I visited a specialist maker of racing drone kits that sells through hobby dealers. It wants a bare frame for a 5 inch FPV racing quadcopter, about 500 a year, that pilots fit out themselves and repair after crashes.

**What goes on it**
- Four motors with M3 screws on the usual 16 x 19 mm cross, bells up to 30 mm, 17 N of thrust each, and 127 mm propellers. Nothing may stand within 3 mm of a propeller's sweep.
- A flight controller and a speed controller, each up to 36 mm square and 11 mm high with its mounts, on 30.5 mm M3 patterns. Some pilots also want the 20 mm M2 pattern for a video transmitter.
- A 19 mm wide flight camera with M2 side screws.
- A 75 g cube action camera, 38 x 38 x 36 mm. Pilots set its tilt by hand between 25 and 35 degrees, without swapping parts. It must stay put at full throttle and in a 40 g knock.
- A 175 g battery under a 20 mm strap, its underside no more than 28 mm above the ground, because a high battery slows the rolls.

**Limits**
- At most 250 mm between diagonal motors, for the race class.
- Bare frame under 200 g; about 620 g ready to fly.
- A 100 N knock at a motor, from any side, should leave no lasting bend.
- A broken arm is changed alone, with hand tools.
- Wet grass, grit, and a parked car at 60 °C.

**Money and means**
The kit should cost no more than €45 to make, packed. The maker has a general workshop with lathes, mills, routers, a laser, a press brake and several kinds of printer. Its suppliers mould, cast, stamp, cut composites, coat metal and sell standard hardware.

The designer's answer:

**What thrust and the ground ask**

Four motors at 17 N lift 0.62 kg, so everything aboard feels 68 / 0.62 = 110 m/s². The battery then presses with 19 N and the action camera with 8.2 N. The 40 g knock puts 29 N on the camera. The 100 N knock at a motor is the hardest case for the structure.

**A wide stance makes room for the camera**

A holder for a 38 mm camera comes out about 42 mm wide and stands between the front propellers. On a square layout with a 225 mm diagonal, the discs come within 16 mm of the centreline, and the holder needs 21. A square of 250 mm clears it by 3.9 mm, but its arms are 12.5 mm longer and bend about 1.7 times as far. I keep 225 mm and spread the motors to 178.5 mm across and 137 mm fore and aft. The discs then start 25.7 mm from the centreline, and front and rear discs pass 10 mm apart.

The front arms lie on the floor of the body and the rear arms under its roof. With the braces, this seats the rear motors 14 mm higher, further out of the front propellers' wash in fast flight. How much that gains has to be flown.

**Boards in line keep the battery low**

Two boards stacked need 22 mm. With 5 mm of plates and 3 mm of ground clearance the battery would sit at 30 mm, over the limit. One behind the other, they fit a 15 mm bay, and the battery sits at 23 mm. The rear board has its own 2 mm floor, screwed to a narrow spine of the bottom plate. That leaves 13 mm under the roof, a stock standoff length.

**Loose arms, tied in pairs**

A one-piece floor with arms is cheaper, but one broken arm scraps it. So there are four identical arms, each held by two M3 screws 11 mm apart. Alone, such an arm is weak sideways: 100 N at the motor puts 100 x 82 / 11 = 745 N on the outer screw's hole. A 4 mm brace therefore joins each pair of motors. The front one lies under its arms and is held by hooks at the nose. The rear one lies on its arms and cranks round the roof's tail.

**Where aluminium pays and where it doesn't**

Carbon laminate is the usual choice, but thick plate costs several times as much as aluminium 7075-T6, and the €45 decides against it. The alloy has about the same modulus and bends where a brittle sheet shatters. A pocket from below leaves a 1.2 mm skin and 26 mm² of section near the root. That is 73 g per metre, against 70 for a solid carbon shank.

At the pocket's root end, 62 mm from the motor, thrust gives 17 x 62 = 1,054 N·mm. With a second moment of 59 mm⁴ that is 52 MPa, and the arm bends about 0.4 mm. A solid phenolic arm would bend about 2.5 mm.

The body plates and spacers are another matter. They form a box 20 mm deep, and I estimate under 10 MPa in them in flight. They hold about 28 cm³, so aluminium would add some 40 g and break the 200 g limit. They are cotton phenolic: 3 mm below, 2 mm above.

**One bay height from one thickness**

Each root stack is one 5 mm arm and two 5 mm spacers. All eight spacers of a frame come from one sheet, so the stacks match. Press nuts in the bottom plate take the screws.

The front screws also clamp a printed bridge. On the print alone I would allow them only about 500 N, or 9 MPa under a 9 mm washer, and the 745 N of a knock would open the stack. So a 6 mm aluminium bush round each screw carries the clamp through the bridge, and the washer only holds the print down. With a torque factor of about 0.3 in dry stainless, 0.7 N·m above the drag of the locking patches gives 700 / (0.3 x 3) = 778 N, which is 46 MPa on the roof. The bridge must print no thinner than its 2.5 mm bushes, or it would rattle, and is then filed flush with them. Left 0.03 mm proud, it would take the whole clamp itself, 22 MPa under the washer, and lose it by creep. In flight the outer screw sees 17 x 82 / 11 = 127 N.

**A nose that hooks together**

Two 2 mm aluminium side plates stand 20 mm apart, a stock standoff, and hold the 19 mm flight camera in slots. Each hooks round the front brace and drops a tab into the bottom plate. This needs no brackets. Sheet thickness varies, so the keys have 0.3 mm of play and a barb behind the brace keeps it in.

**Tilt on a link and a slot**

Fixed wedges would be cheapest, but pilots would have to swap them. A single clamped hinge has only friction against a knock. The camera's centre is 34 mm from the pivot, so 29 N gives 1 N·m, and lugs of 3 mm mean radius would need over 800 N of clamp.

I carry the front of the holder on a swinging link and let its rear bolt slide in a slot that climbs at 50 degrees. The camera's centre moves at most 2.1 mm per millimetre of slot, so the knock puts 62 N along it. At a friction of 0.2 on two faces, 155 N of clamp holds that for the camera alone. The holder's own mass and the pull that closes its lugs' 0.2 mm of play still have to be added, and raise the effort at the knob too. The slot's ends stop the tilt at 20 and 37 degrees.

A bare bolt would need a hex key for each change of tilt. So a 14 mm printed knob is pressed on its head, and a 10 mm spacer brings it out from under the sleeve. In stainless, 155 N of clamp takes 155 x 0.3 x 3 = 140 N·mm. With some 150 N·mm for the locknut's drag, that is 290 / 7 = 41 N at the knob's rim, or about 20 N from each of two fingers. The link turns on plain standoffs in 5.1 mm bores, so its screws stay tight.

**Processes for 500 a year**

All plates are routed from sheet. Inside corners keep the cutter's radius, and keyed corners get relief. The bridge's bushes are turned from 6 mm rod.

Moulds for the five plastic pieces would weigh heavily on 500 kits, so they are filament prints. PLA softens near 60 °C, and soft filament would creep out from under the screws; PETG does better on both counts. Bores for knurled standoffs are reamed to 4.95 mm, so that a 5 mm standoff grips without splitting the layers. The bores for the bushes and for the pivot bolt's head are also reamed 0.05 mm under size.

A stiff sleeve can't stretch round the camera. Instead, a bar ahead of each side window springs 0.7 mm, and its lip holds the camera.

**Wires, assembly and repair**

Motor leads run along the arms into the body's open sides. A fork on the roof holds the battery lead, and ties go through holes and slots in the floors.

The tail floor goes on first, then the nose cage, arms, spacers and roof. The bridge and front root screws follow, then the rear brace and the holder. The buyer's motor screws finally clamp both braces. Those under the front brace need low button heads, as it clears the ground by only 2 mm.

A rear arm comes out after its two root screws and its motor. For a front arm the holder comes off first, because it covers the inner root screws.

**Check against the brief**

- Diagonal: met, 225 mm.
- Motors: met, the slots take M3 screws at 16 and 19 mm, and nothing stands beside a 30 mm bell.
- Mass: met by estimate, about 175 g, to be weighed. My own aim of 156 g, a carbon frame's weight, is missed. Of the 620 g ready to fly, 195 g remain for motors, propellers and electronics; a parts list has to show whether that's enough.
- Propeller clearance: met, with 4.7 mm beside the holder and 3 mm in plan at the front roots. The rear ears come within 2 mm in plan, but lie 2 mm below the rear motors' seats, and the blades run well above those. Front ears 1 mm longer would also leave 2 mm, which would do only for blades that run at least 17 mm above the motor's seat.
- Battery height: met, 23 mm. The strap has 22 mm slots.
- Boards: met, with 15 and 13 mm of height. The tail floor's front end and its nut stand 3.5 mm up under the front board, and another nut 1.5 mm under the rear one, so the mounts must lift both clear.
- Transmitter: the pattern is there, but shares the rear board's floor, where an 11 mm board leaves only 2 mm. With two such boards it's missed, and stays open until the tail is lengthened or the maker agrees to lower boards.
- Flight camera: met, 20 mm between the plates.
- Tilt: met, 20 to 37 degrees, set by hand with the knob. Whether the bolt keeps its clamp, 155 N or more, on the print, to hold the angle in a knock, is to be tested. So are the knob's grip on the bolt's head, and whether the play in the link's bores shows in the picture.
- Camera retention: to be tested. I estimate at least 38 N to pull it out, against 29 N.
- Thrust: met in the arms, 52 MPa against a fatigue strength of about 160.
- 100 N knock: to be tested. A vertical one gives the arm 308 MPa, below its yield of about 500. It puts 745 N on the outer screw, only just under the 778 N that clamps the front stack. That margin hangs on an assumed friction, and the rear screws' torque isn't set yet. Both clamps must be measured and set before release, and a sideways knock worked out with the braces. The phenolic plates will break first in a hard crash.
- Arm change: met, with the holder off for the front pair.
- Wet grass and grit: to be tested. The aluminium is anodised. Blackened steel screws would rust if they were left wet, so the root, spine, link and pivot screws, the washers and the locknut are A2 stainless. The press nuts are zinc-plated steel; if they rust, stainless ones must replace them.
- 60 °C: to be tested. PETG softens near 80 °C. The front root screws clamp through metal bushes, but the pivot bolt may lose clamp on the print.
- Cost: not costed. Routing, print hours, hardware and packing need prices against the €45 before release. Aluminium instead of carbon, prints instead of moulds, one arm for four places and stock standoffs serve it.

One more weak spot: only two screws line up each arm, and their play lets a motor stray by over 1 mm until the braces are clamped.

design.py (build123d, millimetres) builds the pieces and their assembly, and ends with product, the parts list, where each made piece names the folder of its shop programs.

FILE: design.py
"""Braced 5 inch FPV quadcopter frame with a tilting holder for a cube camera, as sold: without motors or electronics."""
from math import acos, asin, atan2, cos, degrees, hypot, radians, sin, tan

from build123d import *


ALLOY = "aluminium 7075-T6"  # for arms, braces and cage, which take thrust and crashes: it has carbon laminate's modulus, and doesn't shatter
LAMINATE = "phenolic laminate"  # cotton fabric grade, for the body, which the root stacks make a box 20 deep with under 10 MPa in flight
FILAMENT = "PETG"

# Sheets and levels. Heights count from the underside of the bottom plate; the nose points to -y.
ARM_T, SPACER_T, BRACE_T, BOTTOM_T, TOP_T, SIDE_T = 5, 5, 4, 3, 2, 2
BAY_H = ARM_T + 2 * SPACER_T  # each root stack is one arm and two spacers
TOP_Z = BOTTOM_T + BAY_H
DECK_Z = TOP_Z + TOP_T
TAIL_T = TOP_T
TAIL_Z = BOTTOM_T + TAIL_T  # the thin tail plate lies on the bottom plate
TAIL_BAY_H = TOP_Z - TAIL_Z  # 13, a stock standoff

# M3 fasteners
M3, M3_HOLE, M3_PRINTED_HOLE, M2_HOLE, M3_PITCH = 3, 3.2, 3.4, 2.2, 0.5
BUTTON_D, BUTTON_H, BUTTON_KEY = 5.7, 1.65, 2  # ISO 7380
PAN_D, PAN_H = 5.6, 2.4  # ISO 7045
CAP_D, CAP_H, CAP_KEY = 5.5, 3, 2.5  # ISO 4762
NUT_AF, NUT_HEX_H, NUT_H = 5.5, 2.4, 4  # ISO 10511
WASHER_D, WASHER_T = 9, 0.8  # ISO 7093; under the front root screws, to hold the printed bridge down round its bushes
BUSH_D, BUSH_SEAT = 6, 5.95  # bushes as high as the bridge is thick carry the front root screws' clamp; their reamed bores grip them
PRESS_NUT_D, PRESS_NUT_H, PRESS_NUT_HOLE, PRESS_NUT_SHANK = 5.56, 1.5, 4.25, 1.53  # KF2-M3 broaching nuts for laminate
FRONT_ROOT_SCREW, REAR_ROOT_SCREW, PIVOT_BOLT, SHORT_SCREW, SPINE_SCREW = 25, 22, 35, 8, 6  # lengths
STANDOFF_D, STANDOFF_CHAMFER, STANDOFF_MOUTH = 5, 0.3, 3.2  # stock knurled round standoffs, tapped M3 through
STANDOFF_SEAT = 4.95  # a bore that is reamed after printing, and that the knurl bites into
LINK_BORE = 5.1  # the front link turns on plain standoffs
LEAD_IN = 0.3  # chamfer on the mouths and edges that meet in assembly
FOOT_H = CAP_H  # the frame stands on its two spine screws and its two nose hooks
RELIEF_R, DOG_BONE, LEAD_IN_R = 0.8, 0.5, 0.6  # cutter relief in the corners of keys, its offset on a diagonal, and the rounding of their mouths
KEY_PLAY = 0.3  # wherever a slot takes a sheet, whose thickness strays by 0.2

# Motor layout: a wide X, the rear pair raised
WHEELBASE, DIAGONAL_ANGLE = 225, 37.5
MOTOR_X = WHEELBASE / 2 * cos(radians(DIAGONAL_ANGLE))
MOTOR_Y = WHEELBASE / 2 * sin(radians(DIAGONAL_ANGLE))
FRONT_SWEEP, REAR_SWEEP = 33.5, 34
MOTOR_PATTERN = (16, 19)  # four M3 on the 16 x 19 cross of 22xx to 25xx motors
MOTOR_HOLE, MOTOR_SLOT_W, MOTOR_SLOT_ANGLE = 8, 3.1, 45
MOTOR_THRUST = 17  # newtons at full throttle, a 2207 or 2306 motor with a three-blade 5 inch propeller
AIRCRAFT_KG, BATTERY_KG, CAMERA_KG, GRAVITY = 0.62, 0.175, 0.075, 9.81
FULL_THROTTLE = 4 * MOTOR_THRUST / AIRCRAFT_KG  # newtons on each kilogram aboard

# Arm, along x from its motor. Outlines are rows of corners: (x, y, radius).
ARM_W, ROOT_OUTER, ROOT_PITCH, ROOT_END, ROOT_R = 9, 71, 11, 4.5, 4  # the roots' round ends leave room for the boards' corners
ROOT_HOLES = (-ROOT_OUTER, -ROOT_OUTER - ROOT_PITCH)
ROOT_LIGHTENING_D = 4.6  # between the root screws, through arms and spacers
ARM_PAD = [(-14.5, ARM_W / 2, 8), (-7.5, 13.5, 4.3), (0.8, 6.7, 4), (6.2, 11, 3.7), (21.6, 2.8, 2)]
GUARD_WINDOW = [(9.8, -4.8, 1.8), (22.8, 0, 1.5), (9.8, 4.8, 1.8)]
ARM_POCKET, ARM_SKIN = ((-12, 0, 3.3), (-62, 0, 2.5)), 1.2  # the pocket's two round ends; its walls thicken toward the root

# Camera cage: (y, z) of its cross standoffs, and the side plate
CAGE_W = 20  # a stock standoff; takes a 19 mm flight camera
CAGE_X = CAGE_W / 2 + SIDE_T / 2
LOWER_POST, UPPER_POST, LINK_FOOT = (-32.5, 9), (-33.5, 29), (-53.8, 35)
POST_BOSS_R, SADDLE_Z = 3.7, 28.7
POST_FILLET, NOSE_Y, NOSE_R, CORNER_R = 2, -85.5, 4, 1.5
HOOK_Y, BRACE_BACK_Y = -79, -72.5  # the front brace's web, which the hook goes round
JAW_L, HOOK_ROOM, HOOK_SWING = 1.5, 0.5, 10  # jaw under the web, and room over it for the plate to swing in about the jaw
BARB_GAP, BARB_H, BARB_L, BARB_R = 0.6, 0.8, 3, 1  # a push fit can't be held on a sheet's thickness, so a barb behind the web keeps the brace
HEEL_Y, TAB_Y, TAB_L = -20.5, -27.5, 7  # heel and tab between the body's plates
HEEL_ROOM = 0.6  # under the top plate, which has to clamp the arms: a stack of three sheets strays by that much
POST_FLOAT = 0.8  # the upper screw's hole is that much longer than wide, for the same reason
FIN = [(-46.2, SADDLE_Z, 2), (-52.6, 41.8, 4.2), (-70.8, 28.7, 10), (-74.3, 14.3, 6), (NOSE_Y, 8.3, 3)]
CAGE_WINDOW = [(-36.7, 6.2, 1.2), (-66, 6.2, 1), (-59.7, 12.5, 2), (-45.5, 12.5, 3), (-36.7, 17.3, 1)]
CAMERA_SLOT_Y, CAMERA_SLOT_L, CAMERA_SLOT_Z = -56.3, 13.5, (15.3, 19.8)  # M2 side screws of the flight camera

# Braces, right halves
FRONT_BRACE_BACK = [(40, BRACE_BACK_Y, 550), (75, -68.4, 5), (78.5, -66.8, 4), (84.8, -66.8, 1.5), (85.5, -73, 3.5), (94.5, -73, 2.5)]
FRONT_BRACE_FRONT = [(95.5, -82.7, 4), (66, -74.8, 80), (23, -77.3, 15)]
HORN_Y, HORN_NOTCH = -84.6, (0, -79.7, 10)
LOBE_W, LOBE_REACH, LOBE_R, LOBE_FILLET = 7.2, 12.7, 3.4, 5
REAR_BRACE_FRONT = [(7, 68.7, 1.5), (9, 76.8, 2.5), (17.5, 76.8, 2.5), (19.8, 71.3, 1.5), (73, 67.8, 20), (84.6, 64.3, 3)]
REAR_BRACE_BACK = [(86.4, 74, 3.5), (76, 73.1, 30), (24, 76.5, 8), (18.5, 81.3, 4), (8.5, 81.3, 4), (4.5, 78, 2)]
BRACE_SKIN = 1  # over the pockets that lighten them from below
FRONT_BRACE_POCKETS = [((20, -75, 1.3), (61, -72.8, 1.3)), ((66, -72.6, 1.8), (74.5, -72.8, 2.8))]
REAR_BRACE_POCKETS = [((24, 73.8, 1.5), (75, 70.4, 1.5))]
FRONT_BRACE_MIDDLE, REAR_BRACE_MIDDLE = (6, -76.2, 2), (2.5, 73.3, 3.1)  # right end of the pocket across the middle

# Body plates, right halves from the tail forward
WAIST_X = 20.7
TAIL_X, TAIL_Y = 13, 71.5
TAIL = [(7.4, 68, 1.5), (9.5, 76.2, 2.5), (17, 76.2, 2.5)]
SPINE_X, SPINE_END, SPINE_SCREWS_Y = 5, 65.5, (9, 61)  # the bottom plate runs on under the tail plate as a spine
SPINE = [(SPINE_X, SPINE_END, 4), (SPINE_X, 38, 4)]
FLANK = [(22, 60, 30), (25, 34.8, 5)]
REAR_EAR = [(33.3, 34.3, 5), (37.6, 27.9, 5), (WAIST_X, 12.7, 8)]
WAIST_END = (WAIST_X, -13.5, 8)
FRONT_EAR = [(36.4, -27.9, 5), (30.7, -36.3, 5)]  # 3 mm outside the front propeller's sweep
TONGUE_X, TONGUE_Y, SHOULDER_Y = CAGE_W / 2 - KEY_PLAY, -33, -27  # tongue between the side plates
TOP_NOSE = [(16.5, SHOULDER_Y, 5), (TONGUE_X, SHOULDER_Y, 1.2), (TONGUE_X, TONGUE_Y, 1)]
BOTTOM_NOSE = [(20, -29.3, 9), (12.8, -33.5, 4), (12, -38.8, 1)]
CHEVRON = [(1.2, 42, 1.1), (10.5, 47.5, 1.2), (10.5, 56.8, 1.1), (1.2, 46.8, 1.2)]
CHEVRON_PITCH, CHEVRON_ROWS = 17.3, 4
STRAP_X, STRAP_Y, STRAP_L, STRAP_W = 19.3, 43.5, 22, 3  # for a 20 mm battery strap
LEAD_CLIP = [(WAIST_X, -5.5, 2), (28.3, -7.3, 1), (28, -10.3, 1), (22.5, -10, 2.3), (22.5, -14.5, 2.3), (30.5, -19.5, 2.3),
             (31, -12.3, 1), (33.6, -12.3, 1), (35.4, -29.3, 5)]  # fork for the battery lead, on the left side
STACK_PATTERN, FRONT_STACK_Y, REAR_STACK_Y = 30.5, -0.3, 46.5
VTX_PATTERN, VTX_Y = 20, 52  # 20 mm video transmitter pattern, M2
FRONT_TIE_HOLE, REAR_TIE_HOLE, TIE_HOLE_D = (12, 4.5), (15, 57), 2.5
BOARD_WINDOW = [(10, -20, 4), (10, 2.5, 4)]  # cools the flight controller
LEAD_WINDOW = [(6.5, 13, 1.3), (9.5, 13, 1.3), (11.5, 23, 2), (9.5, 27, 1.3), (6.5, 22, 3)]
TAIL_PLATE = [(SPINE_X, SPINE_END, 3), (9, 70, 6), (9.3, 82, 2), (14, 82, 2), (17.1, 71.3, 10), (22.4, 55.3, 8), (24.2, 33, 2), (18, 27.5, 3), (8, 27.5, 2),
              (SPINE_X, 22, 6), (SPINE_X, 4.5, 4)]
TAIL_WINDOW = [(4, 30.5, 2), (8.5, 35, 3), (6, 47.5, 2)]
TIE_SLOT_X, TIE_SLOT_Y, TIE_SLOT_L = 16.3, 44.5, 16  # as wide as the tie holes
TAIL_POST_R, TAIL_POST_END, TAIL_POST_TOE = 4, (0, 8, 2.4), 9  # printed round each tail standoff; its narrow end runs back and inward under the rear brace

# Printed bridge, link and holder
PRINT_PLAY, BED_CHAMFER = 0.4, 0.4  # across a print that lies between two plates, and on its edges at the bed
BRIDGE_T, BRIDGE_BACK = 2.5, (23.8, -16.5, 3)
WASHER_Z = DECK_Z + BRIDGE_T
LINK_W = CAGE_W - PRINT_PLAY
RISER_W, RISER_FOOT_R, RISER_R = 13.3, 4, 3.4  # the bridge rises round the upper standoff and on between the holder's rear lugs
RISER_FRONT, RISER_EDGE = UPPER_POST[0] - RISER_FOOT_R, 0.7  # its chamfer leads the lugs on
SLOT_ANGLE = 50  # the pivot bolt slides in the riser's slot, which climbs forward at this angle
FRONT_LINK_L, FRONT_LINK_R, FRONT_LINK_WEB, FRONT_LINK_FILLET = 17.5, 4.2, 5, 5
SLEEVE, SLEEVE_R, SLEEVE_L, BACK_WALL, RIM_R = 42, 7.5, 47, 7, 1.2
CAMERA, CAMERA_L = 38, 36  # a cube camera of the Session kind, 38 x 38 x 36
POCKET = CAMERA + PRINT_PLAY
SLEEVE_WALL = (SLEEVE - POCKET) / 2
LIP, LIP_W, LIP_LAND, LIP_PRELOAD = 0.9, 8, 0.6, 0.3  # a stiff sleeve can't stretch, so the bar ahead of each side window springs 0.7 and a lip on it keeps the camera
LUG_PITCH, LUG_DROP, LUG_R, LUG_X = 31.5, 6, 4.4, 13.25
REAR_LUG_GAP, LUG_EDGE = RISER_W + PRINT_PLAY / 2, 0.6  # the pivot bolt draws the lugs in by that play; chamfer on their inner edges
GUSSET_END, GUSSET_BLEND, LUG_BLEND = 16, 10, 1.5
SIDE_WINDOW_AT, SIDE_WINDOW_L, SIDE_WINDOW_H, SIDE_WINDOW_R = 25.3, 29, 20, 1.5
BACK_WINDOW_W, BACK_WINDOW_H, BACK_WINDOW_R = 26.5, 32, 4
TOP_WINDOW = [(11, 13, 3), (4.5, 32.5, 3)]  # half width, distance from the back, radius
HEAD_SEAT_D, BUTTON_SINK, CAP_SINK, NUT_SINK, NUT_TRAP = 6.2, 1.5, 4, 2.5, 5.7  # seats in the lugs; the pivot bolt stands two threads out of its locknut
TILT, FRONT_LEAN = 34, -1  # as set: the camera's angle above level, and the front link's lean forward
TILT_RANGE = (20, 37)  # at the ends of the riser's slot; the knob then clears the root screws' heads by 1.4
PIVOT_SPACER = 10  # brings the pivot bolt's head out to where fingers reach its knob
KNOB_D, KNOB_H, KNOB_GAP, KNOB_SEAT, KNOB_NOTCH = 14, 7.8, 0.2, 5.45, 2  # the gap keeps it off the spacer; its reamed seat grips the bolt's head

ON_BED = (Align.CENTER, Align.CENTER, Align.MIN)


def mirrored(corners):
    """The other half of an outline, running back."""
    return [(-x, y, r) for x, y, r in reversed(corners)]


def outline(corners):
    """A face through corners (x, y, radius)."""
    with BuildSketch(mode=Mode.PRIVATE) as face:
        turn = sum(a[0] * b[1] - a[1] * b[0] for a, b in zip(corners, corners[1:] + corners[:1]))
        Polygon(*[c[:2] for c in (corners if turn > 0 else corners[::-1])], align=None)
        for x, y, r in corners:
            if r:
                fillet(face.vertices().sort_by_distance((x, y, 0))[0], r)
    return face.sketch


def teardrop(start, end):
    """A face between two round ends, each (x, y, radius), with straight flanks tangent to both."""
    way = Vector(end[:2]) - Vector(start[:2])
    flank = degrees(acos((start[2] - end[2]) / way.length))
    rim = lambda at, angle: Vector(at[:2]) + way.normalized().rotate(Axis.Z, angle) * at[2]
    with BuildSketch(mode=Mode.PRIVATE) as face:
        with BuildLine():
            ThreePointArc(rim(start, flank), rim(start, 180), rim(start, -flank))
            Line(rim(start, -flank), rim(end, -flank))
            ThreePointArc(rim(end, -flank), rim(end, 0), rim(end, flank))
            Line(rim(end, flank), rim(start, flank))
        make_face()
    return face.sketch


def brace_pockets(pockets, middle):
    """The right half's pockets, their mirror images, and the one across the middle."""
    return [teardrop(*ends) for ends in (*pockets, *map(mirrored, pockets), (middle, *mirrored([middle])))]


def motor_place(side, end, z=0):
    """A motor's axis with x along its arm; side is 1 or -1 in x, end is -1 at the front and 1 at the rear."""
    sweep = end * (REAR_SWEEP if end > 0 else FRONT_SWEEP)
    return Location((side * MOTOR_X, end * MOTOR_Y, z), (0, 0, sweep if side > 0 else 180 - sweep))


def root_points(end, places=ROOT_HOLES):
    return [(motor_place(side, end) * Pos(along, 0)).position for side in (1, -1) for along in places]


def motor_slots(place, angles):
    """Radial slots that take both pitches of the motor pattern."""
    with BuildSketch(mode=Mode.PRIVATE) as slots:
        with Locations(*[place * Rot(0, 0, a) * Pos(sum(MOTOR_PATTERN) / 4, 0) for a in angles]):
            SlotCenterToCenter((MOTOR_PATTERN[1] - MOTOR_PATTERN[0]) / 2, MOTOR_SLOT_W)
    return slots.sketch


ALL_SLOTS = [MOTOR_SLOT_ANGLE + 90 * k for k in range(4)]
TAIL_POINTS = [(side * TAIL_X, TAIL_Y) for side in (1, -1)]
SPINE_POINTS = [(0, y) for y in SPINE_SCREWS_Y]


# The holder hangs on the front link, which swings freely, and its pivot bolt slides in the bridge's slot. The bolt's knob clamps it once the angle is set.
def ahead(point, length, angle):
    """From a point (y, z) along a line that leans forward from upright by that angle."""
    return (point[0] - length * sin(radians(angle)), point[1] + length * cos(radians(angle)))


def link_lean(tilt):
    """The front link's lean that keeps the pivot bolt on the slot's middle line."""
    off_foot = FRONT_LINK_L * cos(radians(FRONT_LEAN + SLOT_ANGLE)) + LUG_PITCH * sin(radians(SLOT_ANGLE - TILT))
    return degrees(acos((off_foot - LUG_PITCH * sin(radians(SLOT_ANGLE - tilt))) / FRONT_LINK_L)) - SLOT_ANGLE


def bolt_at(tilt):
    return ahead(ahead(LINK_FOOT, FRONT_LINK_L, link_lean(tilt)), -LUG_PITCH, 90 - tilt)


FRONT_PIVOT, REAR_PIVOT = ahead(LINK_FOOT, FRONT_LINK_L, FRONT_LEAN), bolt_at(TILT)
SLOT_TOP, SLOT_BOTTOM = (ahead(bolt_at(tilt), way * (M3_PRINTED_HOLE - M3) / 2, 90 - SLOT_ANGLE) for tilt, way in zip(TILT_RANGE, (-1, 1)))
LINK_SWING = sorted(link_lean(tilt) - FRONT_LEAN for tilt in TILT_RANGE)
HOLDER_SWING = sorted(TILT - tilt - link_lean(tilt) + FRONT_LEAN for tilt in TILT_RANGE)


def make_arm():
    half = [(ROOT_HOLES[1] - ROOT_END, ARM_W / 2, ROOT_R), *ARM_PAD]
    with BuildPart() as arm:
        with BuildSketch():
            add(outline(half + [(x, -y, r) for x, y, r in reversed(half)]))
            add(outline(GUARD_WINDOW), mode=Mode.SUBTRACT)
            add(motor_slots(Location(), ALL_SLOTS), mode=Mode.SUBTRACT)
        extrude(amount=ARM_T)
        Hole(MOTOR_HOLE / 2)
        with Locations(*[(x, 0, ARM_T) for x in ROOT_HOLES]):
            CounterSinkHole(M3_HOLE / 2, M3_HOLE / 2 + LEAD_IN, counter_sink_angle=90)
        with Locations((sum(ROOT_HOLES) / 2, 0)):
            Hole(ROOT_LIGHTENING_D / 2)
        with BuildSketch():
            add(teardrop(*ARM_POCKET))
        extrude(amount=ARM_T - ARM_SKIN, mode=Mode.SUBTRACT)
    return arm.part


def make_arm_spacer():
    back = -ROOT_PITCH - ROOT_END
    with BuildPart() as spacer:
        with BuildSketch():
            add(outline([(ROOT_END, -ARM_W / 2, ROOT_R), (ROOT_END, ARM_W / 2, ROOT_R), (back, ARM_W / 2, ROOT_R), (back, -ARM_W / 2, ROOT_R)]))
        extrude(amount=SPACER_T)
        with Locations((0, 0, SPACER_T), (-ROOT_PITCH, 0, SPACER_T)):
            CounterSinkHole(M3_HOLE / 2, M3_HOLE / 2 + LEAD_IN, counter_sink_angle=90)
        with Locations((-ROOT_PITCH / 2, 0)):
            Hole(ROOT_LIGHTENING_D / 2)
    return spacer.part


def make_front_brace():
    key = SIDE_T + KEY_PLAY
    outer, inner = CAGE_X + key / 2, CAGE_X - key / 2
    key_slot = [(outer, HORN_Y, LEAD_IN_R), (outer, HOOK_Y, 0), (inner, HOOK_Y, 0), (inner, HORN_Y, LEAD_IN_R)]
    half = FRONT_BRACE_BACK + FRONT_BRACE_FRONT + key_slot
    with BuildPart() as brace:
        with BuildSketch():
            add(outline(half + [HORN_NOTCH] + mirrored(half)))
            for side in (1, -1):
                with Locations((side * CAGE_X, HOOK_Y - RELIEF_R)):
                    SlotCenterToCenter(key, 2 * RELIEF_R, mode=Mode.SUBTRACT)
                forward = [-side * MOTOR_SLOT_ANGLE, -side * (MOTOR_SLOT_ANGLE + 90)]
                add(motor_slots(motor_place(side, -1), forward), mode=Mode.SUBTRACT)
        extrude(amount=BRACE_T)
        with BuildSketch():
            add(brace_pockets(FRONT_BRACE_POCKETS, FRONT_BRACE_MIDDLE))
        extrude(amount=BRACE_T - BRACE_SKIN, mode=Mode.SUBTRACT)
    return brace.part


def make_rear_brace():
    pad = []
    for angle in (-135, -45, 45):  # the fourth lobe runs into the bar
        lobe = motor_place(1, 1) * Rot(0, 0, angle)
        for x, y, r in ((LOBE_REACH, -LOBE_W / 2, LOBE_R), (LOBE_REACH, LOBE_W / 2, LOBE_R), (LOBE_W / 2, LOBE_W / 2, LOBE_FILLET)):
            at = (lobe * Pos(x, y)).position
            pad.append((at.X, at.Y, r))
    half = REAR_BRACE_FRONT + pad[:-1] + REAR_BRACE_BACK
    with BuildPart() as brace:
        with BuildSketch():
            add(outline(half + mirrored(half)))
            for side in (1, -1):
                add(motor_slots(motor_place(side, 1), ALL_SLOTS), mode=Mode.SUBTRACT)
        extrude(amount=BRACE_T)
        with Locations(motor_place(1, 1), motor_place(-1, 1)):
            Hole(MOTOR_HOLE / 2)
        with BuildSketch():
            add(brace_pockets(REAR_BRACE_POCKETS, REAR_BRACE_MIDDLE))
        extrude(amount=BRACE_T - BRACE_SKIN, mode=Mode.SUBTRACT)
    return brace.part


def make_top_plate():
    plain = TAIL + FLANK + REAR_EAR + [WAIST_END] + FRONT_EAR + TOP_NOSE
    forked = TAIL + FLANK + REAR_EAR + LEAD_CLIP + FRONT_EAR[1:] + TOP_NOSE
    with BuildPart() as plate:
        with BuildSketch():
            add(outline(forked + mirrored(plain)))
            with Locations(*[(0, -row * CHEVRON_PITCH) for row in range(CHEVRON_ROWS)]):
                add(outline(CHEVRON), mode=Mode.SUBTRACT)
                add(outline(mirrored(CHEVRON)), mode=Mode.SUBTRACT)
            with Locations((STRAP_X, STRAP_Y), (-STRAP_X, STRAP_Y)):
                SlotOverall(STRAP_L, STRAP_W, rotation=90, mode=Mode.SUBTRACT)
        extrude(amount=TOP_T)
        with Locations((0, 0, TOP_T)), Locations(*root_points(1), *root_points(-1), *TAIL_POINTS):
            CounterSinkHole(M3_HOLE / 2, M3_HOLE / 2 + LEAD_IN, counter_sink_angle=90)
    return plate.part


def make_bottom_plate():
    half = SPINE + REAR_EAR + [WAIST_END] + FRONT_EAR + BOTTOM_NOSE
    with BuildPart() as plate:
        with BuildSketch():
            add(outline(half + mirrored(half)))
            add([outline(window) for window in (BOARD_WINDOW + mirrored(BOARD_WINDOW), LEAD_WINDOW, mirrored(LEAD_WINDOW))], mode=Mode.SUBTRACT)
            with Locations((CAGE_X, TAB_Y), (-CAGE_X, TAB_Y)):  # mortises for the side plates' tabs
                Rectangle(SIDE_T + KEY_PLAY, TAB_L + KEY_PLAY, mode=Mode.SUBTRACT)
                with GridLocations(0, TAB_L + KEY_PLAY - 2 * RELIEF_R, 1, 2):
                    SlotCenterToCenter(SIDE_T + KEY_PLAY, 2 * RELIEF_R, mode=Mode.SUBTRACT)
        extrude(amount=BOTTOM_T)
        with Locations(*root_points(1), *root_points(-1)):
            Hole(PRESS_NUT_HOLE / 2)
        with Locations(*SPINE_POINTS):
            Hole(M3_HOLE / 2)
        with Locations((0, FRONT_STACK_Y), (0, REAR_STACK_Y)), GridLocations(STACK_PATTERN, STACK_PATTERN, 2, 2):
            Hole(M3_HOLE / 2)
        with Locations((0, FRONT_TIE_HOLE[1])), GridLocations(2 * FRONT_TIE_HOLE[0], 0, 2, 1):
            Hole(TIE_HOLE_D / 2)
    return plate.part


def make_tail_plate():
    """The rear bay's thin floor, a step above the bottom plate, to whose spine it is screwed."""
    with BuildPart() as plate:
        with BuildSketch():
            add(outline(TAIL_PLATE + mirrored(TAIL_PLATE)))
            add(outline(TAIL_WINDOW + mirrored(TAIL_WINDOW)), mode=Mode.SUBTRACT)
            with Locations((TIE_SLOT_X, TIE_SLOT_Y), (-TIE_SLOT_X, TIE_SLOT_Y)):
                SlotOverall(TIE_SLOT_L, TIE_HOLE_D, rotation=90, mode=Mode.SUBTRACT)
        extrude(amount=TAIL_T)
        with Locations(*SPINE_POINTS):
            Hole(PRESS_NUT_HOLE / 2)
        with Locations(*TAIL_POINTS):
            Hole(M3_HOLE / 2)
        with Locations((0, REAR_STACK_Y)), GridLocations(STACK_PATTERN, STACK_PATTERN, 2, 2):
            Hole(M3_HOLE / 2)
        with Locations((0, VTX_Y)), GridLocations(VTX_PATTERN, VTX_PATTERN, 2, 2):
            Hole(M2_HOLE / 2)
        with Locations((0, REAR_TIE_HOLE[1])), GridLocations(2 * REAR_TIE_HOLE[0], 0, 2, 1):
            Hole(TIE_HOLE_D / 2)
    return plate.part


def make_side_plate():
    """Lies flat: its x is the frame's y, and its y the height."""
    back, jaw_z = UPPER_POST[0] + POST_BOSS_R, BOTTOM_T - BRACE_T
    tab_front, tab_back = TAB_Y - TAB_L / 2, TAB_Y + TAB_L / 2
    throat, roof = HOOK_Y - KEY_PLAY / 2, BOTTOM_T + HOOK_ROOM
    jaw_end, barb_y, barb_z = HOOK_Y + JAW_L + LEAD_IN_R, BRACE_BACK_Y + BARB_GAP, BOTTOM_T - BARB_H
    hook = [(NOSE_Y, -FOOT_H, NOSE_R), (jaw_end, -FOOT_H, BARB_R), (jaw_end, jaw_z, LEAD_IN_R), (throat, jaw_z, 0), (throat, roof, 0)]
    barb = [(barb_y, roof, BARB_R), (barb_y, barb_z, 0), (barb_y + BARB_L / 2, barb_z, CORNER_R), (barb_y + BARB_L, BOTTOM_T, CORNER_R)]
    tab = [(tab_front, BOTTOM_T, 0), (tab_front, 0, LEAD_IN_R), (tab_back, 0, LEAD_IN_R), (tab_back, BOTTOM_T, 0)]
    heel_z = TOP_Z - HEEL_ROOM
    heel = [(HEEL_Y, BOTTOM_T, LEAD_IN_R), (HEEL_Y, heel_z, CORNER_R), (back, heel_z, CORNER_R), (back, UPPER_POST[1], 0), (UPPER_POST[0], SADDLE_Z, 0)]
    with BuildPart() as plate:
        with BuildSketch() as side:
            add(outline(FIN + hook + barb + tab + heel))
            with Locations(UPPER_POST):
                Circle(POST_BOSS_R)
            fillet(side.vertices().sort_by_distance((UPPER_POST[0] - POST_BOSS_R, SADDLE_Z, 0))[0], POST_FILLET)
            with Locations((throat + DOG_BONE, roof - DOG_BONE), (throat, jaw_z + RELIEF_R), (tab_front - RELIEF_R, BOTTOM_T), (tab_back + RELIEF_R, BOTTOM_T)):
                Circle(RELIEF_R, mode=Mode.SUBTRACT)
            add(outline(CAGE_WINDOW), mode=Mode.SUBTRACT)
            with Locations(*[(CAMERA_SLOT_Y, z) for z in CAMERA_SLOT_Z]):
                SlotOverall(CAMERA_SLOT_L, M2_HOLE, mode=Mode.SUBTRACT)
            with Locations(UPPER_POST):
                SlotCenterToCenter(POST_FLOAT, M3_HOLE, rotation=90, mode=Mode.SUBTRACT)
        extrude(amount=SIDE_T)
        with Locations(LOWER_POST, LINK_FOOT):
            Hole(M3_HOLE / 2)
    return plate.part


def standoff_seat(length, bore_d=STANDOFF_SEAT):
    """The bore of a print that a standoff is pressed into, or turns in: along z about the origin, with a lead-in at both mouths."""
    r, end = bore_d / 2, length / 2
    with BuildPart(mode=Mode.PRIVATE) as bore:
        with BuildSketch(Plane.XZ):
            Polygon((0, -end), (r + LEAD_IN, -end), (r, LEAD_IN - end), (r, end - LEAD_IN), (r + LEAD_IN, end), (0, end), align=None)
        revolve(axis=Axis.Z)
    return bore.part


def make_tail_post():
    """Closes a corner of the tail, and bears the crank of the rear brace."""
    with BuildPart() as post:
        with BuildSketch():
            add(teardrop((0, 0, TAIL_POST_R), TAIL_POST_END))
        extrude(amount=TAIL_BAY_H)
        chamfer(post.faces().sort_by(Axis.Z)[0].edges(), BED_CHAMFER)
        with Locations((0, 0, TAIL_BAY_H / 2)):
            add(standoff_seat(TAIL_BAY_H), mode=Mode.SUBTRACT)
    return post.part


def bridge_riser():
    """Stands in the bridge's pad, with the upper standoff's seat and the pivot bolt's slot."""
    post, top, bottom = [(y, z - DECK_Z) for y, z in (UPPER_POST, SLOT_TOP, SLOT_BOTTOM)]
    front, back, base = RISER_FRONT, bottom[0] + RISER_R, BRIDGE_T / 2
    with BuildPart(mode=Mode.PRIVATE) as riser:
        with BuildSketch(Plane.YZ):
            Polygon((front, base), (back, base), (back, bottom[1]), top, post, (front, post[1]), align=None)
            add([teardrop((*top, RISER_R), end) for end in ((*post, RISER_FOOT_R), (*bottom, RISER_R))])
        extrude(amount=RISER_W / 2, both=True)
        chamfer(riser.faces().filter_by(Axis.X).edges(), RISER_EDGE)
        with BuildSketch(Plane.YZ):
            add(teardrop((*top, M3_PRINTED_HOLE / 2), (*bottom, M3_PRINTED_HOLE / 2)))
        extrude(amount=RISER_W / 2, both=True, mode=Mode.SUBTRACT)
        with Locations(Plane.YZ), Locations(post):
            add(standoff_seat(RISER_W), mode=Mode.SUBTRACT)
    return riser.part


def make_bridge():
    """Lies on the top plate's nose under the four front root screws. Its riser holds the cage by the upper standoff, and carries the holder's rear lugs."""
    half = [BRIDGE_BACK, *FRONT_EAR, TOP_NOSE[0], (LINK_W / 2, SHOULDER_Y, TOP_NOSE[1][2]), (LINK_W / 2, RISER_FRONT, TOP_NOSE[2][2])]
    with BuildPart() as bridge:
        with BuildSketch():
            add(outline(half + mirrored(half)))
        extrude(amount=BRIDGE_T)
        chamfer(bridge.faces().sort_by(Axis.Z)[0].edges(), BED_CHAMFER)
        with Locations(*root_points(-1)):
            Hole(BUSH_SEAT / 2)
        add(bridge_riser())
    return bridge.part


def make_front_link():
    with BuildPart() as link:
        with BuildSketch(Plane.YZ) as side:
            Rectangle(FRONT_LINK_WEB, FRONT_LINK_L, align=(Align.CENTER, Align.MIN))
            with Locations((0, 0), (0, FRONT_LINK_L)):
                Circle(FRONT_LINK_R)
            fillet(side.vertices().filter_by_position(Axis.Y, 1, FRONT_LINK_L - 1), FRONT_LINK_FILLET)
        extrude(amount=LINK_W / 2, both=True)
        chamfer(link.faces().filter_by(Axis.X).edges(), LEAD_IN)
        with Locations(Plane.YZ), Locations((0, 0), (0, FRONT_LINK_L)):
            add(standoff_seat(LINK_W, LINK_BORE), mode=Mode.SUBTRACT)
    return link.part


HOLDER_MIDDLE = LUG_DROP + SLEEVE / 2
HOLDER_BACK = Plane.XZ.offset(-LUG_R).shift_origin((0, LUG_R, HOLDER_MIDDLE))


def sleeve_section(across):
    """A rounded square that runs parallel to the sleeve's outside."""
    with BuildSketch(mode=Mode.PRIVATE) as section:
        RectangleRounded(across, across, SLEEVE_R - (SLEEVE - across) / 2)
    return section.sketch


def make_camera_holder():
    """The rear pivot is its origin, and the camera looks along -y."""
    back, window_z = HOLDER_BACK, (BACK_WINDOW_H - POCKET) / 2
    wall, mouth = POCKET / 2, LUG_R - SLEEVE_L + LEAD_IN
    lip_foot = LUG_R - BACK_WALL - CAMERA_L + PRINT_PLAY / 2 + LIP_PRELOAD
    lip = [(wall, lip_foot, 0), (wall - LIP, lip_foot - LIP, 0), (wall - LIP, lip_foot - LIP - LIP_LAND, 0), (wall, mouth, 0)]
    with BuildPart() as holder:
        with BuildSketch(back):
            add(sleeve_section(SLEEVE))
        extrude(amount=SLEEVE_L)
        fillet(holder.faces().sort_by(Axis.Y)[0].edges(), RIM_R)
        chamfer(holder.faces().sort_by(Axis.Y)[-1].edges(), BED_CHAMFER)
        with BuildSketch(back.offset(BACK_WALL)):
            add(sleeve_section(POCKET))
        extrude(amount=SLEEVE_L, mode=Mode.SUBTRACT)
        chamfer(holder.faces().sort_by(Axis.Y)[0].inner_wires()[0].edges(), LEAD_IN)
        with BuildSketch(Plane.XY.offset(HOLDER_MIDDLE)):
            add([outline(lip), outline(mirrored(lip))])
        extrude(amount=LIP_W / 2, both=True)
        with BuildSketch(back), Locations((0, window_z)):
            RectangleRounded(BACK_WINDOW_W, BACK_WINDOW_H, BACK_WINDOW_R)
        extrude(amount=BACK_WALL, mode=Mode.SUBTRACT)
        with BuildSketch(Plane.YZ):
            with Locations((LUG_R - SIDE_WINDOW_AT, HOLDER_MIDDLE)):
                RectangleRounded(SIDE_WINDOW_L, SIDE_WINDOW_H, SIDE_WINDOW_R)
        extrude(amount=SLEEVE, both=True, mode=Mode.SUBTRACT)
        window = [(x, LUG_R - along, r) for x, along, r in TOP_WINDOW]
        with BuildSketch(Plane.XY.offset(LUG_DROP + SLEEVE)):
            add(outline(window + mirrored(window)))
        extrude(amount=-2 * SLEEVE_WALL, mode=Mode.SUBTRACT)

        root = LUG_DROP + SLEEVE_WALL / 2
        ramp = atan2(LUG_DROP, LUG_PITCH - GUSSET_END) + asin(LUG_R / hypot(LUG_DROP, LUG_PITCH - GUSSET_END))
        nose, tail = -LUG_PITCH - LUG_R, -GUSSET_END + GUSSET_BLEND / 2
        gusset = [(nose, 0, 0), (-LUG_PITCH + LUG_R * sin(ramp), -LUG_R * cos(ramp), 0), (-GUSSET_END, LUG_DROP, GUSSET_BLEND), (tail, LUG_DROP, 0),
                  (tail, root, 0), (nose - 2 * LUG_BLEND, root, 0), (nose - 2 * LUG_BLEND, LUG_DROP, 0), (nose, LUG_DROP, LUG_BLEND)]
        heel = LUG_R * tan(radians(45 / 2))  # the rear lug leaves the printer's bed at 45 degrees
        for side in (1, -1):
            face = Plane.YZ.offset(side * LUG_X)
            with BuildSketch(face):  # rear lug
                Circle(LUG_R)
                Polygon((-LUG_R, root), (-LUG_R, 0), (LUG_R * sin(radians(45)), -LUG_R * cos(radians(45))), (LUG_R, -heel), (LUG_R, root), align=None)
                Circle(M3_PRINTED_HOLE / 2, mode=Mode.SUBTRACT)
            extrude(amount=-side * (LUG_X - REAR_LUG_GAP / 2))
            cheek = holder.faces().filter_by(Axis.X).sort_by_distance((side * REAR_LUG_GAP / 2, 0, 0))[0]
            chamfer(cheek.outer_wire().edges().filter_by_position(Axis.Z, -LUG_R, LUG_DROP - 1), LUG_EDGE)
            with BuildSketch(face):  # front lug with its gusset
                add(outline(gusset))
                with Locations((-LUG_PITCH, 0)):
                    Circle(LUG_R)
                    Circle(M3_PRINTED_HOLE / 2, mode=Mode.SUBTRACT)
            extrude(amount=-side * (LUG_X - CAGE_W / 2))
            with BuildSketch(face), Locations((-LUG_PITCH, 0)):
                Circle(HEAD_SEAT_D / 2)
            extrude(amount=-side * BUTTON_SINK, mode=Mode.SUBTRACT)
        with BuildSketch(Plane.YZ.offset(LUG_X)):  # seat of the pivot bolt's spacer
            Circle(HEAD_SEAT_D / 2)
        extrude(amount=-CAP_SINK, mode=Mode.SUBTRACT)
        with BuildSketch(Plane.YZ.offset(-LUG_X)):  # trap that holds the locknut
            RegularPolygon(NUT_TRAP / 2, 6, major_radius=False, rotation=30)
        extrude(amount=NUT_SINK, mode=Mode.SUBTRACT)
    return holder.part


def screw(length, head_d, head_h, rim_h, crown_d, key=None):
    """An M3 screw with a hexagon socket of that key, or with a cross recess."""
    with BuildPart() as part:
        with BuildSketch(Plane.XZ):
            with BuildLine():
                Polyline((crown_d / 2, head_h), (0, head_h), (0, -length), (M3 / 2 - 0.35, -length), (M3 / 2, 0.35 - length),
                         (M3 / 2, 0), (head_d / 2, 0), (head_d / 2, rim_h))
                RadiusArc((head_d / 2, rim_h), (crown_d / 2, head_h), -head_d / 2)
            make_face()
        revolve(axis=Axis.Z)
        with BuildSketch(Plane.XY.offset(head_h)):
            if key:
                RegularPolygon(key / 2, 6, major_radius=False)
            else:
                Rectangle(3, 0.7)
                Rectangle(0.7, 3)
        extrude(amount=-0.6 * head_h, mode=Mode.SUBTRACT)
    return part.part


def make_button_screw(length):
    return screw(length, BUTTON_D, BUTTON_H, 0.25, 2.5, BUTTON_KEY)


def make_pan_screw(length):
    return screw(length, PAN_D, PAN_H, 1.1, 3.2)


def make_cap_screw(length):
    return screw(length, CAP_D, CAP_H, 2.7, 5, CAP_KEY)


def make_locknut():
    with BuildPart() as nut:
        with BuildSketch():
            RegularPolygon(NUT_AF / 2, 6, major_radius=False)
        extrude(amount=NUT_HEX_H)
        Cylinder(2.6, NUT_H, align=ON_BED)
        fillet(nut.edges().sort_by(Axis.Z)[-1], 0.5)
        Hole(M3 / 2)
    return nut.part


def make_washer():
    with BuildPart() as washer:
        Cylinder(WASHER_D / 2, WASHER_T, align=ON_BED)
        Hole(M3_HOLE / 2)
    return washer.part


def make_bush(length):
    with BuildPart() as bush:
        Cylinder(BUSH_D / 2, length, align=ON_BED)
        Hole(M3_HOLE / 2)
    return bush.part


def make_tilt_knob():
    """Pressed over the pivot bolt's head, whose underside is its origin. A key still reaches the head through it."""
    with BuildPart() as knob:
        with BuildSketch(Plane.XY.offset(KNOB_GAP)):
            Circle(KNOB_D / 2)
            with PolarLocations(KNOB_D / 2 + KNOB_NOTCH / 2, 6):
                Circle(KNOB_NOTCH, mode=Mode.SUBTRACT)
        extrude(amount=KNOB_H)
        Cylinder(KNOB_SEAT / 2, CAP_H, align=ON_BED, mode=Mode.SUBTRACT)
        Hole(M3_PRINTED_HOLE / 2)
    return knob.part


def make_standoff(length):
    # Its knurl is left off
    with BuildPart() as post:
        Cylinder(STANDOFF_D / 2, length, align=ON_BED)
        chamfer(post.edges().filter_by(GeomType.CIRCLE), STANDOFF_CHAMFER)
        with Locations(Plane.XY.offset(length), Plane.XY.reverse()):
            CounterSinkHole(M3 / 2, STANDOFF_MOUTH / 2, counter_sink_angle=90)
    return post.part


def make_press_nut():
    # Its 4.68 mm knurl cuts its own splines into the laminate; the shank stands at the hole's size
    with BuildPart() as nut:
        Cylinder(PRESS_NUT_D / 2, PRESS_NUT_H, align=ON_BED)
        Cylinder(PRESS_NUT_HOLE / 2, PRESS_NUT_SHANK, align=(Align.CENTER, Align.CENTER, Align.MAX))
        Hole(M3 / 2)
    return nut.part


def level(z, point=(0, 0), down=False):
    """A place on a level of the frame, upright or upside down."""
    x, y = tuple(point)[:2]
    return Location((x, y, FOOT_H + z), (180 * down, 0, 0))


def across(x, point, side=1):
    """A place on a crosswise axis (y, z), with z pointing to that side."""
    return Location((x, point[0], FOOT_H + point[1]), (0, 90 * side, 0))


def pivot(point, angle=0):
    return Location((0, point[0], FOOT_H + point[1]), (angle, 0, 0))

if __name__ == "__main__":
    arm, spacer, side_plate, tail_post = make_arm(), make_arm_spacer(), make_side_plate(), make_tail_post()
    tail_standoff, cross_standoff, press_nut, washer = make_standoff(TAIL_BAY_H), make_standoff(CAGE_W), make_press_nut(), make_washer()
    front_screw, rear_screw = make_button_screw(FRONT_ROOT_SCREW), make_button_screw(REAR_ROOT_SCREW)
    link_screw, bright_screw, spine_screw = make_button_screw(SHORT_SCREW), make_pan_screw(SHORT_SCREW), make_cap_screw(SPINE_SCREW)
    root_bush, bolt_seat = make_bush(BRIDGE_T), LUG_X - CAP_SINK
    holder_place = pivot(REAR_PIVOT, -TILT)
    sides, cage_face = (1, -1), CAGE_W / 2 + SIDE_T
    spacer_levels = [(-1, BOTTOM_T + ARM_T), (1, BOTTOM_T), (-1, BOTTOM_T + ARM_T + SPACER_T), (1, BOTTOM_T + SPACER_T)]

    assembly = Compound(children=[
        level(0) * make_bottom_plate(),  # Bottom plate-1
        level(TOP_Z) * make_top_plate(),  # Top plate-1
        level(BOTTOM_T) * make_tail_plate(),  # Tail plate-1
        *[level(z) * motor_place(s, end) * arm for end, z in ((-1, BOTTOM_T), (1, TOP_Z - ARM_T)) for s in sides],  # Arm
        *[level(z) * motor_place(s, end) * Pos(ROOT_HOLES[0], 0) * spacer for end, z in spacer_levels for s in sides],  # Arm spacer
        level(BOTTOM_T - BRACE_T) * make_front_brace(),  # Front brace-1
        level(TOP_Z) * make_rear_brace(),  # Rear brace-1
        *[level(0) * Location(Plane.YZ.offset(s * CAGE_X - SIDE_T / 2)) * side_plate for s in sides],  # Side plate
        *[level(TAIL_Z, p) * Rot(0, 0, s * TAIL_POST_TOE) * tail_post for s, p in zip(sides, TAIL_POINTS)],  # Tail post
        level(DECK_Z) * make_bridge(),  # Bridge-1
        pivot(LINK_FOOT, FRONT_LEAN) * make_front_link(),  # Front link-1
        holder_place * make_camera_holder(),  # Camera holder-1
        *[level(TAIL_Z, p) * tail_standoff for p in TAIL_POINTS],  # Tail standoff
        *[across(-CAGE_W / 2, p) * cross_standoff for p in (LOWER_POST, UPPER_POST)],  # Cross standoff
        *[across(-CAGE_W / 2, p) * cross_standoff for p in (LINK_FOOT, FRONT_PIVOT)],  # Link standoff
        *[level(0, p, down=True) * press_nut for p in root_points(-1) + root_points(1)],  # Press nut
        *[level(TAIL_Z, p) * press_nut for p in SPINE_POINTS],  # Press nut
        *[level(DECK_Z, p) * root_bush for p in root_points(-1)],  # Root bush
        *[level(WASHER_Z, p) * washer for p in root_points(-1)],  # Root washer
        *[level(WASHER_Z + WASHER_T, p) * front_screw for p in root_points(-1)],  # Front root screw
        *[level(DECK_Z, p) * rear_screw for p in root_points(1)],  # Rear root screw
        *[level(0, p, down=True) * spine_screw for p in SPINE_POINTS],  # Spine screw
        *[across(s * cage_face, p, s) * bright_screw for p in (LOWER_POST, UPPER_POST) for s in sides],  # Bright screw
        *[level(z, p, down) * bright_screw for z, down in ((DECK_Z, False), (BOTTOM_T, True)) for p in TAIL_POINTS],  # Bright screw
        *[across(s * x, p, s) * link_screw for x, p in ((cage_face, LINK_FOOT), (LUG_X - BUTTON_SINK, FRONT_PIVOT)) for s in sides],  # Link screw
        across(bolt_seat, REAR_PIVOT) * make_bush(PIVOT_SPACER),  # Pivot spacer-1
        across(bolt_seat + PIVOT_SPACER, REAR_PIVOT) * make_cap_screw(PIVOT_BOLT),  # Pivot bolt-1
        across(bolt_seat + PIVOT_SPACER, REAR_PIVOT) * make_tilt_knob(),  # Tilt knob-1
        holder_place * Location((NUT_SINK - LUG_X, 0, 0), (0, -90, 0)) * make_locknut(),  # Locknut-1
    ])

    def copies(name, *numbers):
        return [f"{name}-{n}" for n in numbers]

    def on_axis(point):
        return [0, point[0], FOOT_H + point[1]]

    def thread(start, end):
        return [{"male": False, "d": M3, "pitch": M3_PITCH, "from": [0, 0, start], "to": [0, 0, end]}]

    def alloy(folder):
        return {"folder": folder, "material": ALLOY, "finish": "#45454b anodised"}

    def laminate(folder):
        return {"folder": folder, "material": LAMINATE, "finish": "#45454b plastic"}

    def printed(folder, colour="#2b2b2f"):
        return {"folder": folder, "material": FILAMENT, "finish": f"{colour} plastic"}

    def standoff(length, grams):
        return {"bought": f"knurled round standoff M3 x {length}, {STANDOFF_D} across", "material": "aluminium 6061-T6", "finish": "#1e1e22 anodised", "grams": grams,
                "threads": thread(0, length)}

    UP, DOWN, LEFT, RIGHT = [0, 0, 1], [0, 0, -1], [1, 0, 0], [-1, 0, 0]
    camera_at = list((holder_place * Pos(0, LUG_R - BACK_WALL - CAMERA_L / 2, HOLDER_MIDDLE)).position)

    product = {
        "name": "Braced 5 inch FPV quadcopter frame",
        "yearly": 500,
        "pieces": {
            "Bottom plate": laminate("bottom_plate"),
            "Top plate": laminate("top_plate"),
            "Tail plate": laminate("tail_plate"),
            "Arm spacer": laminate("arm_spacer"),
            "Arm": alloy("arm"),
            "Front brace": alloy("front_brace"),
            "Rear brace": alloy("rear_brace"),
            "Side plate": alloy("side_plate"),
            "Root bush": alloy("root_bush"),
            "Tail post": printed("tail_post"),
            "Bridge": printed("bridge"),
            "Front link": printed("front_link"),
            "Camera holder": printed("camera_holder", "#ff6238"),
            "Tilt knob": printed("tilt_knob"),
            "Tail standoff": standoff(TAIL_BAY_H, 0.45),
            "Cross standoff": standoff(CAGE_W, 0.7),
            "Link standoff": {**standoff(CAGE_W, 0.7), "bought": f"plain round standoff M3 x {CAGE_W}, {STANDOFF_D} across"},
            "Pivot spacer": {"bought": f"unthreaded round spacer for M3, {PIVOT_SPACER} long, {BUSH_D} across", "material": "aluminium 6061-T6", "finish": "#1e1e22 anodised", "grams": 0.55},
            "Press nut": {"bought": "knurled broaching nut KF2-M3", "material": "steel", "finish": "zinc steel", "grams": 0.3, "threads": thread(PRESS_NUT_H, -PRESS_NUT_SHANK)},
            "Root washer": {"bought": "large washer ISO 7093-1 M3 in A2", "material": "stainless steel", "finish": "stainless steel", "grams": 0.35},
            "Front root screw": {"bought": f"ISO7380 M3x{FRONT_ROOT_SCREW} in A2 with locking patch", "finish": "stainless steel"},
            "Rear root screw": {"bought": f"ISO7380 M3x{REAR_ROOT_SCREW} in A2 with locking patch", "finish": "stainless steel"},
            "Spine screw": {"bought": f"ISO4762 M3x{SPINE_SCREW} in A2 with locking patch", "finish": "stainless steel"},
            "Link screw": {"bought": f"ISO7380 M3x{SHORT_SCREW} in A2 with locking patch", "finish": "stainless steel"},
            "Bright screw": {"bought": f"ISO7045 M3x{SHORT_SCREW} with locking patch", "finish": "chrome"},
            "Pivot bolt": {"bought": f"ISO4762 M3x{PIVOT_BOLT} in A2 with knurled head", "finish": "stainless steel"},
            "Locknut": {"bought": "ISO10511 M3", "finish": "stainless steel"},  # in A2, like the screws
        },
        "bodies": {
            "frame": ["Bottom plate-1"],
            "front link": ["Front link-1"],
            "holder": ["Camera holder-1", "Pivot bolt-1", "Locknut-1", "Pivot spacer-1", "Tilt knob-1", "Link standoff-2", *copies("Link screw", 3, 4)],
        },
        "joins": [
            *[[nut, "Bottom plate-1", "press"] for nut in copies("Press nut", *range(1, 9))],
            *[[nut, "Tail plate-1", "press"] for nut in copies("Press nut", 9, 10)],
            *[[f"Tail standoff-{n}", f"Tail post-{n}", "press"] for n in (1, 2)],
            ["Cross standoff-2", "Bridge-1", "press"], ["Tilt knob-1", "Pivot bolt-1", "press"],
            *[[bush, "Bridge-1", "press"] for bush in copies("Root bush", 1, 2, 3, 4)],
            # In flight the buyer's motor screws clamp both braces to the arms; without them the rear one only lies there
            ["Rear brace-1", "Arm-3", "rests"], ["Rear brace-1", "Arm-4", "rests"],
        ],
        "joints": [
            {"name": "front link foot", "type": "hinge", "on": "frame", "moves": "front link", "at": on_axis(LINK_FOOT), "axis": LEFT, "range": LINK_SWING,
             "holds_by": ["Bridge-1", "Camera holder-1"]},  # the link itself swings freely
            {"name": "holder pivot", "type": "hinge", "on": "front link", "moves": "holder", "at": on_axis(FRONT_PIVOT), "axis": LEFT, "range": HOLDER_SWING,
             "holds_by": ["Bridge-1", "Camera holder-1"]},  # the pivot bolt squeezes the rear lugs onto the riser
        ],
        "loops": [{"between": ["frame", "holder"], "type": "slot", "at": on_axis(REAR_PIVOT), "axis": LEFT, "along": [0, -cos(radians(SLOT_ANGLE)), sin(radians(SLOT_ANGLE))]}],
        "stops": [{"joint": "front link foot", "at": end, "between": ["Pivot bolt-1", "Bridge-1"]} for end in LINK_SWING],
        # The holder carries the buyer's camera; the frame has no drive of its own.
        "tools": [{"on": "Camera holder-1", "at": camera_at, "payload_kg": CAMERA_KG}],
        "order": [
            {"put": ["Bottom plate-1"]},
            {"put": copies("Press nut", *range(1, 9)), "from": DOWN, "travel": 10},
            *[{"group": f"post {n}", "steps": [
                {"put": [f"Tail post-{n}"]},
                {"put": [f"Tail standoff-{n}"], "from": UP, "travel": 20}]} for n in (1, 2)],
            {"group": "tail", "steps": [
                {"put": ["Tail plate-1"]},
                {"put": copies("Press nut", 9, 10), "from": UP, "travel": 10},
                {"put": ["@post 1"], "from": UP, "travel": 20},
                {"put": ["Bright screw-7"], "from": DOWN, "travel": 15},
                {"put": ["@post 2"], "from": UP, "travel": 20},
                {"put": ["Bright screw-8"], "from": DOWN, "travel": 15}]},
            {"put": ["@tail"], "from": UP, "travel": 20},
            {"put": copies("Spine screw", 1, 2), "from": DOWN, "travel": 15},
            {"group": "front link", "steps": [
                {"put": ["Front link-1"]},
                {"put": ["Link standoff-1"], "from": LEFT, "travel": 25}]},
            {"group": "cage", "steps": [
                {"put": ["Front brace-1"]},
                {"put": copies("Side plate", 1, 2), "turn": {"at": on_axis((HOOK_Y + JAW_L, BOTTOM_T - BRACE_T)), "axis": LEFT, "angle": HOOK_SWING},
                 "path": [[0, -5, 0], [0, 0, 15]]},
                {"put": ["Cross standoff-1"], "from": UP, "travel": 30},
                {"put": ["Bright screw-1"], "from": LEFT, "travel": 15},
                {"put": ["Bright screw-2"], "from": RIGHT, "travel": 15},
                {"put": ["@front link"], "from": UP, "travel": 20},
                {"put": ["Link screw-1"], "from": LEFT, "travel": 15},
                {"put": ["Link screw-2"], "from": RIGHT, "travel": 15}]},
            {"put": ["@cage"], "from": UP, "travel": 30},  # its tabs drop into the bottom plate's mortises
            {"put": copies("Arm", 1, 2), "from": UP, "travel": 60},  # they lie on the front brace's ends, so that it can't swing out of the hooks
            {"put": copies("Arm spacer", 1, 2, 3, 4), "from": UP, "travel": 60},
            {"put": copies("Arm spacer", 5, 6, 7, 8), "from": UP, "travel": 60},
            {"put": copies("Arm", 3, 4), "from": UP, "travel": 50},
            {"put": ["Top plate-1"], "from": UP, "travel": 50},
            {"put": copies("Rear root screw", 1, 2, 3, 4) + copies("Bright screw", 5, 6), "from": UP, "travel": 40},
            {"group": "bridge", "steps": [
                {"put": ["Bridge-1"]},
                {"put": ["Cross standoff-2"], "from": LEFT, "travel": 40},
                {"put": copies("Root bush", 1, 2, 3, 4), "from": UP, "travel": 15}]},
            {"put": ["@bridge"], "from": UP, "travel": 50},
            {"put": copies("Root washer", 1, 2, 3, 4), "from": UP, "travel": 45},
            {"put": copies("Front root screw", 1, 2, 3, 4), "from": UP, "travel": 45},  # to 0.7 N m over their patches' drag, which the bushes carry past the print
            {"put": ["Bright screw-3"], "from": LEFT, "travel": 40},  # with the side plates pressed down on the bottom plate
            {"put": ["Bright screw-4"], "from": RIGHT, "travel": 40},
            {"put": ["Rear brace-1"], "from": UP, "travel": 30},
            {"put": ["Link standoff-2"], "from": LEFT, "travel": 30},
            {"put": ["Camera holder-1"], "from": UP, "travel": 40},
            {"put": ["Link screw-3"], "from": LEFT, "travel": 20},
            {"put": ["Link screw-4", "Locknut-1"], "from": RIGHT, "travel": 20},
            {"put": ["Pivot spacer-1"], "from": LEFT, "travel": 20},
            {"group": "tilt bolt", "steps": [
                {"put": ["Pivot bolt-1"]},
                {"put": ["Tilt knob-1"], "from": LEFT, "travel": 15}]},
            {"put": ["@tilt bolt"], "from": LEFT, "travel": 40},
        ],
        "show": [
            {"move": {"front link foot": LINK_SWING[1]}, "seconds": 2},
            {"move": {"front link foot": LINK_SWING[0]}, "seconds": 2.5},
            {"move": {"front link foot": 0}, "seconds": 1.5},
        ],
        "carries": [{"on": ["Top plate-1"], "newtons": BATTERY_KG * GRAVITY}, {"on": ["Camera holder-1"], "newtons": CAMERA_KG * GRAVITY}],
        "spec": {
            "grams": 156,
            "mates": [["Bottom plate-1", f"holes {STACK_PATTERN}"], ["Tail plate-1", f"holes {STACK_PATTERN}"], ["Tail plate-1", f"holes {VTX_PATTERN}"]],
            "loads": [
                *[{"on": name, "newtons": MOTOR_THRUST, "way": UP, "at": list((level(z) * motor_place(side, end)).position)}
                  for name, side, end, z in (("Arm-1", 1, -1, BOTTOM_T + ARM_T), ("Arm-2", -1, -1, BOTTOM_T + ARM_T), ("Arm-3", 1, 1, TOP_Z), ("Arm-4", -1, 1, TOP_Z))],
                {"on": "Top plate-1", "newtons": BATTERY_KG * FULL_THROTTLE, "way": DOWN, "at": list(level(DECK_Z, (0, STRAP_Y)).position)},
                {"on": "Camera holder-1", "newtons": CAMERA_KG * FULL_THROTTLE, "way": DOWN, "at": camera_at},
            ],
        },
    }
